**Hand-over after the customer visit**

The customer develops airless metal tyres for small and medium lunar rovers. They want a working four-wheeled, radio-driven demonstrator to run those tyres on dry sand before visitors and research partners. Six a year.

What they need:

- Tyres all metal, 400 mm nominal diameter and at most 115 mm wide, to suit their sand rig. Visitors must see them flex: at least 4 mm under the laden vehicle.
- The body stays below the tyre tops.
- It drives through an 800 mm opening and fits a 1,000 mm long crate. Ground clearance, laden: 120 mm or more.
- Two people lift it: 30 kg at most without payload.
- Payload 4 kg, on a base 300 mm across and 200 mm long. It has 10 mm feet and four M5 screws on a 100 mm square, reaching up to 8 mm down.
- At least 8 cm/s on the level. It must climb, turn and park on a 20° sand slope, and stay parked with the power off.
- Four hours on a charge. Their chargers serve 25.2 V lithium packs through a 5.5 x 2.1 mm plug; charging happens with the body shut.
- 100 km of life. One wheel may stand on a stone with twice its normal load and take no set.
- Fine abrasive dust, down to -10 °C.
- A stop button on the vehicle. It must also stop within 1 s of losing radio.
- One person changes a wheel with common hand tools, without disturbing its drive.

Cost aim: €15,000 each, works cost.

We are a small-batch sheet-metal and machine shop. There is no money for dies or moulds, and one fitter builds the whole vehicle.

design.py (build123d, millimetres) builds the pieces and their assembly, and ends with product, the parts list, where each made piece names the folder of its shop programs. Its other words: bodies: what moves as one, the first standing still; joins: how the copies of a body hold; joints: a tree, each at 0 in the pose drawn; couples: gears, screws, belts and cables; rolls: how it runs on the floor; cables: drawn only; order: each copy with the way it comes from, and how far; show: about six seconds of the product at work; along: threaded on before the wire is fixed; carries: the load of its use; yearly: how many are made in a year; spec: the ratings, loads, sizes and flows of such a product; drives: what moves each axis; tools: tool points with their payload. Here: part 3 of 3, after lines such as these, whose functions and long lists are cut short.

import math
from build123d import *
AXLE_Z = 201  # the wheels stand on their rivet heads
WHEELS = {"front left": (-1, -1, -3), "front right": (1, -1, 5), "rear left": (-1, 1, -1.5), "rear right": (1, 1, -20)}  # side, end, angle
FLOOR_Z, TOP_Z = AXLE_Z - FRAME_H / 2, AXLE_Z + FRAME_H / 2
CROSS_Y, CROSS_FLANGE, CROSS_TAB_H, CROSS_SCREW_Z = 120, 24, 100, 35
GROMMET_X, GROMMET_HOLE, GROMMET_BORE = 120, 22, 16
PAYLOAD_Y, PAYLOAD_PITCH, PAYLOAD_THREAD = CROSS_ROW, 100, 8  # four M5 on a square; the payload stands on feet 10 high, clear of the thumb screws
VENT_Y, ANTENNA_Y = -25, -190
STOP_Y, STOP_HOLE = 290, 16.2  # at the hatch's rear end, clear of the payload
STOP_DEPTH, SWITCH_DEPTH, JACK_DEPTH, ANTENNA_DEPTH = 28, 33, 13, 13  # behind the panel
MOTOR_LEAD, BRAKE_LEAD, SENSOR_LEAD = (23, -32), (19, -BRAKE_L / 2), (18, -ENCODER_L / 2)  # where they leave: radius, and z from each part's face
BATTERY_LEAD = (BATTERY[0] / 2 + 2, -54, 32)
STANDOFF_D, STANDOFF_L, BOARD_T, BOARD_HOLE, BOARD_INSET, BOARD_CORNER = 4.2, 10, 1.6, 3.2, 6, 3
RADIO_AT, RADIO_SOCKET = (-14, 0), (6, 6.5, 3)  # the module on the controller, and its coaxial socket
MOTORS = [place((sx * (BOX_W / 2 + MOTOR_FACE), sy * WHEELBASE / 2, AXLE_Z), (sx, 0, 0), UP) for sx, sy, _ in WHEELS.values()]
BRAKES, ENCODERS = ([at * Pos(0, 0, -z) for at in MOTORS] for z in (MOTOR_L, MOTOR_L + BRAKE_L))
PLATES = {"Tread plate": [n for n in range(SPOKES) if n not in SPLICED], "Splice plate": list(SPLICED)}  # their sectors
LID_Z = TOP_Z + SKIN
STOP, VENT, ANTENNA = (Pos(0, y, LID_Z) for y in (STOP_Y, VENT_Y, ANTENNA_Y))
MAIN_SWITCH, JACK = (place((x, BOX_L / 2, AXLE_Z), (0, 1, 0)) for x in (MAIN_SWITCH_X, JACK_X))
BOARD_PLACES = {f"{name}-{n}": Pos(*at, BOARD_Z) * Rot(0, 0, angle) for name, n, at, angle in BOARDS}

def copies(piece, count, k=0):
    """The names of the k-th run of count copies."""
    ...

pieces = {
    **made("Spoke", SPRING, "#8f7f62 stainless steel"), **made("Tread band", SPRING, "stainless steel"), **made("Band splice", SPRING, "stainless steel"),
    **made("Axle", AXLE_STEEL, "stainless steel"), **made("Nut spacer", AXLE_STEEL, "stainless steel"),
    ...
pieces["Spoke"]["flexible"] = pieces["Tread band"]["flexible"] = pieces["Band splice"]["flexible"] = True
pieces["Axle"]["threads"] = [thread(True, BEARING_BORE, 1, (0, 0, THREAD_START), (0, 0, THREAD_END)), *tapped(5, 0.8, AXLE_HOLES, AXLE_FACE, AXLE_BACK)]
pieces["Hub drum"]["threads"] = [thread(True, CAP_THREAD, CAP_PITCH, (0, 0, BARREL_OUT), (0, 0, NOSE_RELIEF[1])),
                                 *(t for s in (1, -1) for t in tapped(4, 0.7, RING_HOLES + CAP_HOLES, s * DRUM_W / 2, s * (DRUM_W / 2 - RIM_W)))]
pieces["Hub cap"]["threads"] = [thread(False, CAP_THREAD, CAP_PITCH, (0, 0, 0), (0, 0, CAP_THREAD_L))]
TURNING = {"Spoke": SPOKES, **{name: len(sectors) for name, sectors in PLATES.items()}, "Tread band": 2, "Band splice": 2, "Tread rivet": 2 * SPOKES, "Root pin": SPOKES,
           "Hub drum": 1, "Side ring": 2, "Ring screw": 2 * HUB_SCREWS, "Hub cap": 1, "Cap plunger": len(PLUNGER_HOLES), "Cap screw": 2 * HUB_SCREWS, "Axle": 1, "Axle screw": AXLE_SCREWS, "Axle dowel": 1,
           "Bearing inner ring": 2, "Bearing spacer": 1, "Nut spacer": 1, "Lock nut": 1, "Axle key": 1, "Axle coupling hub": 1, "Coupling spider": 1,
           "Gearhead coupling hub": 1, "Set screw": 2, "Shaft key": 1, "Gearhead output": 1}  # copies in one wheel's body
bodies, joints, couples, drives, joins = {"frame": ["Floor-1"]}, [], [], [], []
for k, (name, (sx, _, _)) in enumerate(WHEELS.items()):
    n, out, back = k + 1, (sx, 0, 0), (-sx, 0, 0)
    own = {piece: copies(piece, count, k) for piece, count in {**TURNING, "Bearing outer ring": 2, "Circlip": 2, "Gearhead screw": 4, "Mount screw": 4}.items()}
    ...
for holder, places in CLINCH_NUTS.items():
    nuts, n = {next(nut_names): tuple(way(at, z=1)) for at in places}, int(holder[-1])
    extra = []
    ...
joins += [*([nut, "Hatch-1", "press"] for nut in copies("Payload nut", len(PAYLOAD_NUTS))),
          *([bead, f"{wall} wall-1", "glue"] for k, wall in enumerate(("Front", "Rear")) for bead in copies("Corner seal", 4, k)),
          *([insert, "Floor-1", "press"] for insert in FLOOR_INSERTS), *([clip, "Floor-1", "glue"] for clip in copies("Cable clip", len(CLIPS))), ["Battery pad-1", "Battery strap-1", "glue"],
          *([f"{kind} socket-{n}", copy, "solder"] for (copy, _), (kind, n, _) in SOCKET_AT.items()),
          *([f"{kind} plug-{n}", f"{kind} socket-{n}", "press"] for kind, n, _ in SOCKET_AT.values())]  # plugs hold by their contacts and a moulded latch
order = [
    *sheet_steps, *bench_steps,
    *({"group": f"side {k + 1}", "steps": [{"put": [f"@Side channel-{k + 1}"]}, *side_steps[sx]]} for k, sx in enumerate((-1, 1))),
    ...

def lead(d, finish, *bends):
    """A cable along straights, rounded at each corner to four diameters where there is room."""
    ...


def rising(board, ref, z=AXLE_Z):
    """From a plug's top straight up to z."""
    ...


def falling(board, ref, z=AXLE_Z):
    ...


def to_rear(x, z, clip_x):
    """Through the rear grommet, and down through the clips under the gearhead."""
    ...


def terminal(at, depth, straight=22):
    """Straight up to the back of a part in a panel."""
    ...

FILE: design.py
POWER, CONTROLLER, FRONT, REAR = BOARD_PLACES
battery_lead = Vector(BATTERY_LEAD) + (0, 0, FLOOR_Z)
radio = (BOARD_PLACES[CONTROLLER] * Pos(*RADIO_AT, BOARD_T) * Pos(RADIO_SOCKET)).position
# The electrics
# Battery rail, 21 to 29.4 V, 10 A: battery with its own 15 A fuse > power board J1 > 10 A fuse > main switch on J2 > shunt. A diode there blows the fuse if the poles are reversed.
# Charging: jack > J6 > 3 A fuse > diode > the 10 A fuse.
# Motor rail, the same volts, 5 A at peak: relay > soft-start transistor > J3 to the front driver's J1, J4 to the rear driver's J1.
# The relay makes on no load; the transistor then fills the rail's 680 uF in 15 ms, with 1.3 A.
# 5 V, 1 A: converter on the power board > link J7 > controller J1; each driver has its own on the motor rail. Controller and drivers make their 3.3 V, 0.3 A, from it.
# Bus: controller J2 and J3 > each driver's J2, with CAN, ground and the line that wakes the bridges.
# Each motor, 1 A at peak: a 2.5 A three-phase bridge > driver J3 or J4 > three-core lead.
# The bridge's comparator chops it off at 0.25 V on its 0.25 ohm shunt, without the processor: 20 N m at the wheel, under the gearhead's 22.5.
# Each brake, 0.1 A: motor rail > driver J8 or J9 > two-core lead > a transistor that the driver pulses to 24 V. It closes when parked, and whenever the rail is dead.
# Each motor's Hall sensors and encoder: shielded lead > driver J5 or J6. The inertial and temperature sensor sits on the controller.
# Stop button, power board J5: one contact lies in the relay's coil circuit, behind a 1 A fuse. The other lies in the line that holds the soft-start transistor on
# and the bridges awake, which the controller reads too. Either alone kills the motor rail and so closes the brakes.
# The controller holds each of the two only while radio commands arrive, tries each alone at every start against the rail's voltage, and waits 1 s after a stop.
# The boards' lamps are for service, with the hatch off. The hatch's two leads are long enough to stand it on edge and unplug them.
cables = [
    lead(4.5, "red rubber", battery_lead, battery_lead + (17, 0, 0), battery_lead + (17, 0, 34), *falling(POWER, "J1", battery_lead.Z + 34)),
    lead(4.5, "red rubber", *rising(POWER, "J2"), *to_rear(GROMMET_X - 4, AXLE_Z, GROMMET_X), *terminal(MAIN_SWITCH, SWITCH_DEPTH)),
    lead(3.5, "black rubber", *rising(POWER, "J6", AXLE_Z - 3), *to_rear(GROMMET_X + 4, AXLE_Z - 3, GROMMET_X + 5), *terminal(JACK, JACK_DEPTH)),
    lead(4, "red rubber", *rising(POWER, "J3"), (GROMMET_X, -CROSS_Y - 22, AXLE_Z), *falling(FRONT, "J1")),
    lead(4, "red rubber", *rising(POWER, "J4", AXLE_Z + 4), *((GROMMET_X + 2, CROSS_Y + y, AXLE_Z + 4) for y in (-30, 24)), *falling(REAR, "J1", AXLE_Z + 4)),
    lead(4, "grey rubber", *rising(POWER, "J7"), *((x, -50, AXLE_Z) for x in (30, -35)), *falling(CONTROLLER, "J1")),
    lead(3.5, "yellow rubber", *rising(POWER, "J5", AXLE_Z - 5), *to_rear(GROMMET_X - 1.5, AXLE_Z - 5, GROMMET_X - 5), (70, STOP_Y + 30, AXLE_Z - 30), *terminal(STOP, STOP_DEPTH, 45)),
    lead(4, "blue rubber", *rising(CONTROLLER, "J2", AXLE_Z - 3), *((-GROMMET_X - 2, -CROSS_Y + y, AXLE_Z - 3) for y in (30, -20)), *falling(FRONT, "J2", AXLE_Z - 3)),
    lead(4, "blue rubber", *rising(CONTROLLER, "J3", AXLE_Z - 3), *((x, CROSS_Y + y, AXLE_Z - 3) for x, y in ((-GROMMET_X, -30), (-GROMMET_X, 38), (0, 38))), *falling(REAR, "J2", AXLE_Z - 3)),
    lead(1.4, "black rubber", (ANTENNA * Pos(0, 0, -ANTENNA_DEPTH)).position, *((x, y, AXLE_Z + 30) for x, y in ((0, ANTENNA_Y), (0, -280), (4 - GROMMET_X, -280), (4 - GROMMET_X, -CROSS_Y - 45))),
         *((4 - GROMMET_X, -CROSS_Y + y, AXLE_Z + 4) for y in (-15, 30)), (radio.X, radio.Y, AXLE_Z + 4), radio),
]
for k, (sx, sy, _) in enumerate(WHEELS.values()):
    outlets = ((MOTORS, MOTOR_LEAD, 4, "black", 46), (ENCODERS, SENSOR_LEAD, 4, "grey", 38), (BRAKES, BRAKE_LEAD, 3, "orange", 38))  # and how high each lead arches
    for (places, (r, z), d, colour, arch), ref in zip(outlets, ("J3", "J5", "J8") if sx == sy else ("J4", "J6", "J9")):
        start = (places[k] * Pos(r, 0, z)).position
        cables.append(lead(d, f"{colour} rubber", start, (start.X, start.Y, AXLE_Z + arch), *falling(FRONT if sy < 0 else REAR, ref, AXLE_Z + arch)))

product = {
    "name": "Lunar rover demonstrator with spring-spoke metal tyres",
    "yearly": 6,
    "pieces": pieces, "bodies": bodies, "joins": joins, "joints": joints, "couples": couples, "drives": drives, "cables": cables, "order": order,
    "rolls": {"along": [0, -1, 0], "wheels": [[name, *(copy for piece in (*PLATES, "Tread rivet") for copy in copies(piece, TURNING[piece], k))] for k, name in enumerate(WHEELS)]},
    "tools": [{"on": "Hatch-1", "at": [0, PAYLOAD_Y, LID_Z], "payload_kg": 4}],
    "carries": [{"on": ["Hatch-1", *copies("Top plate", 2)], "newtons": 40}],
    "show": [{"move": {"roll": 650}, "seconds": 6.5, "steady": True}],
    "spec": {"size": [720, 880, 400], "grams": 22000, "volts": 25.2, "run_hours": 4},
}
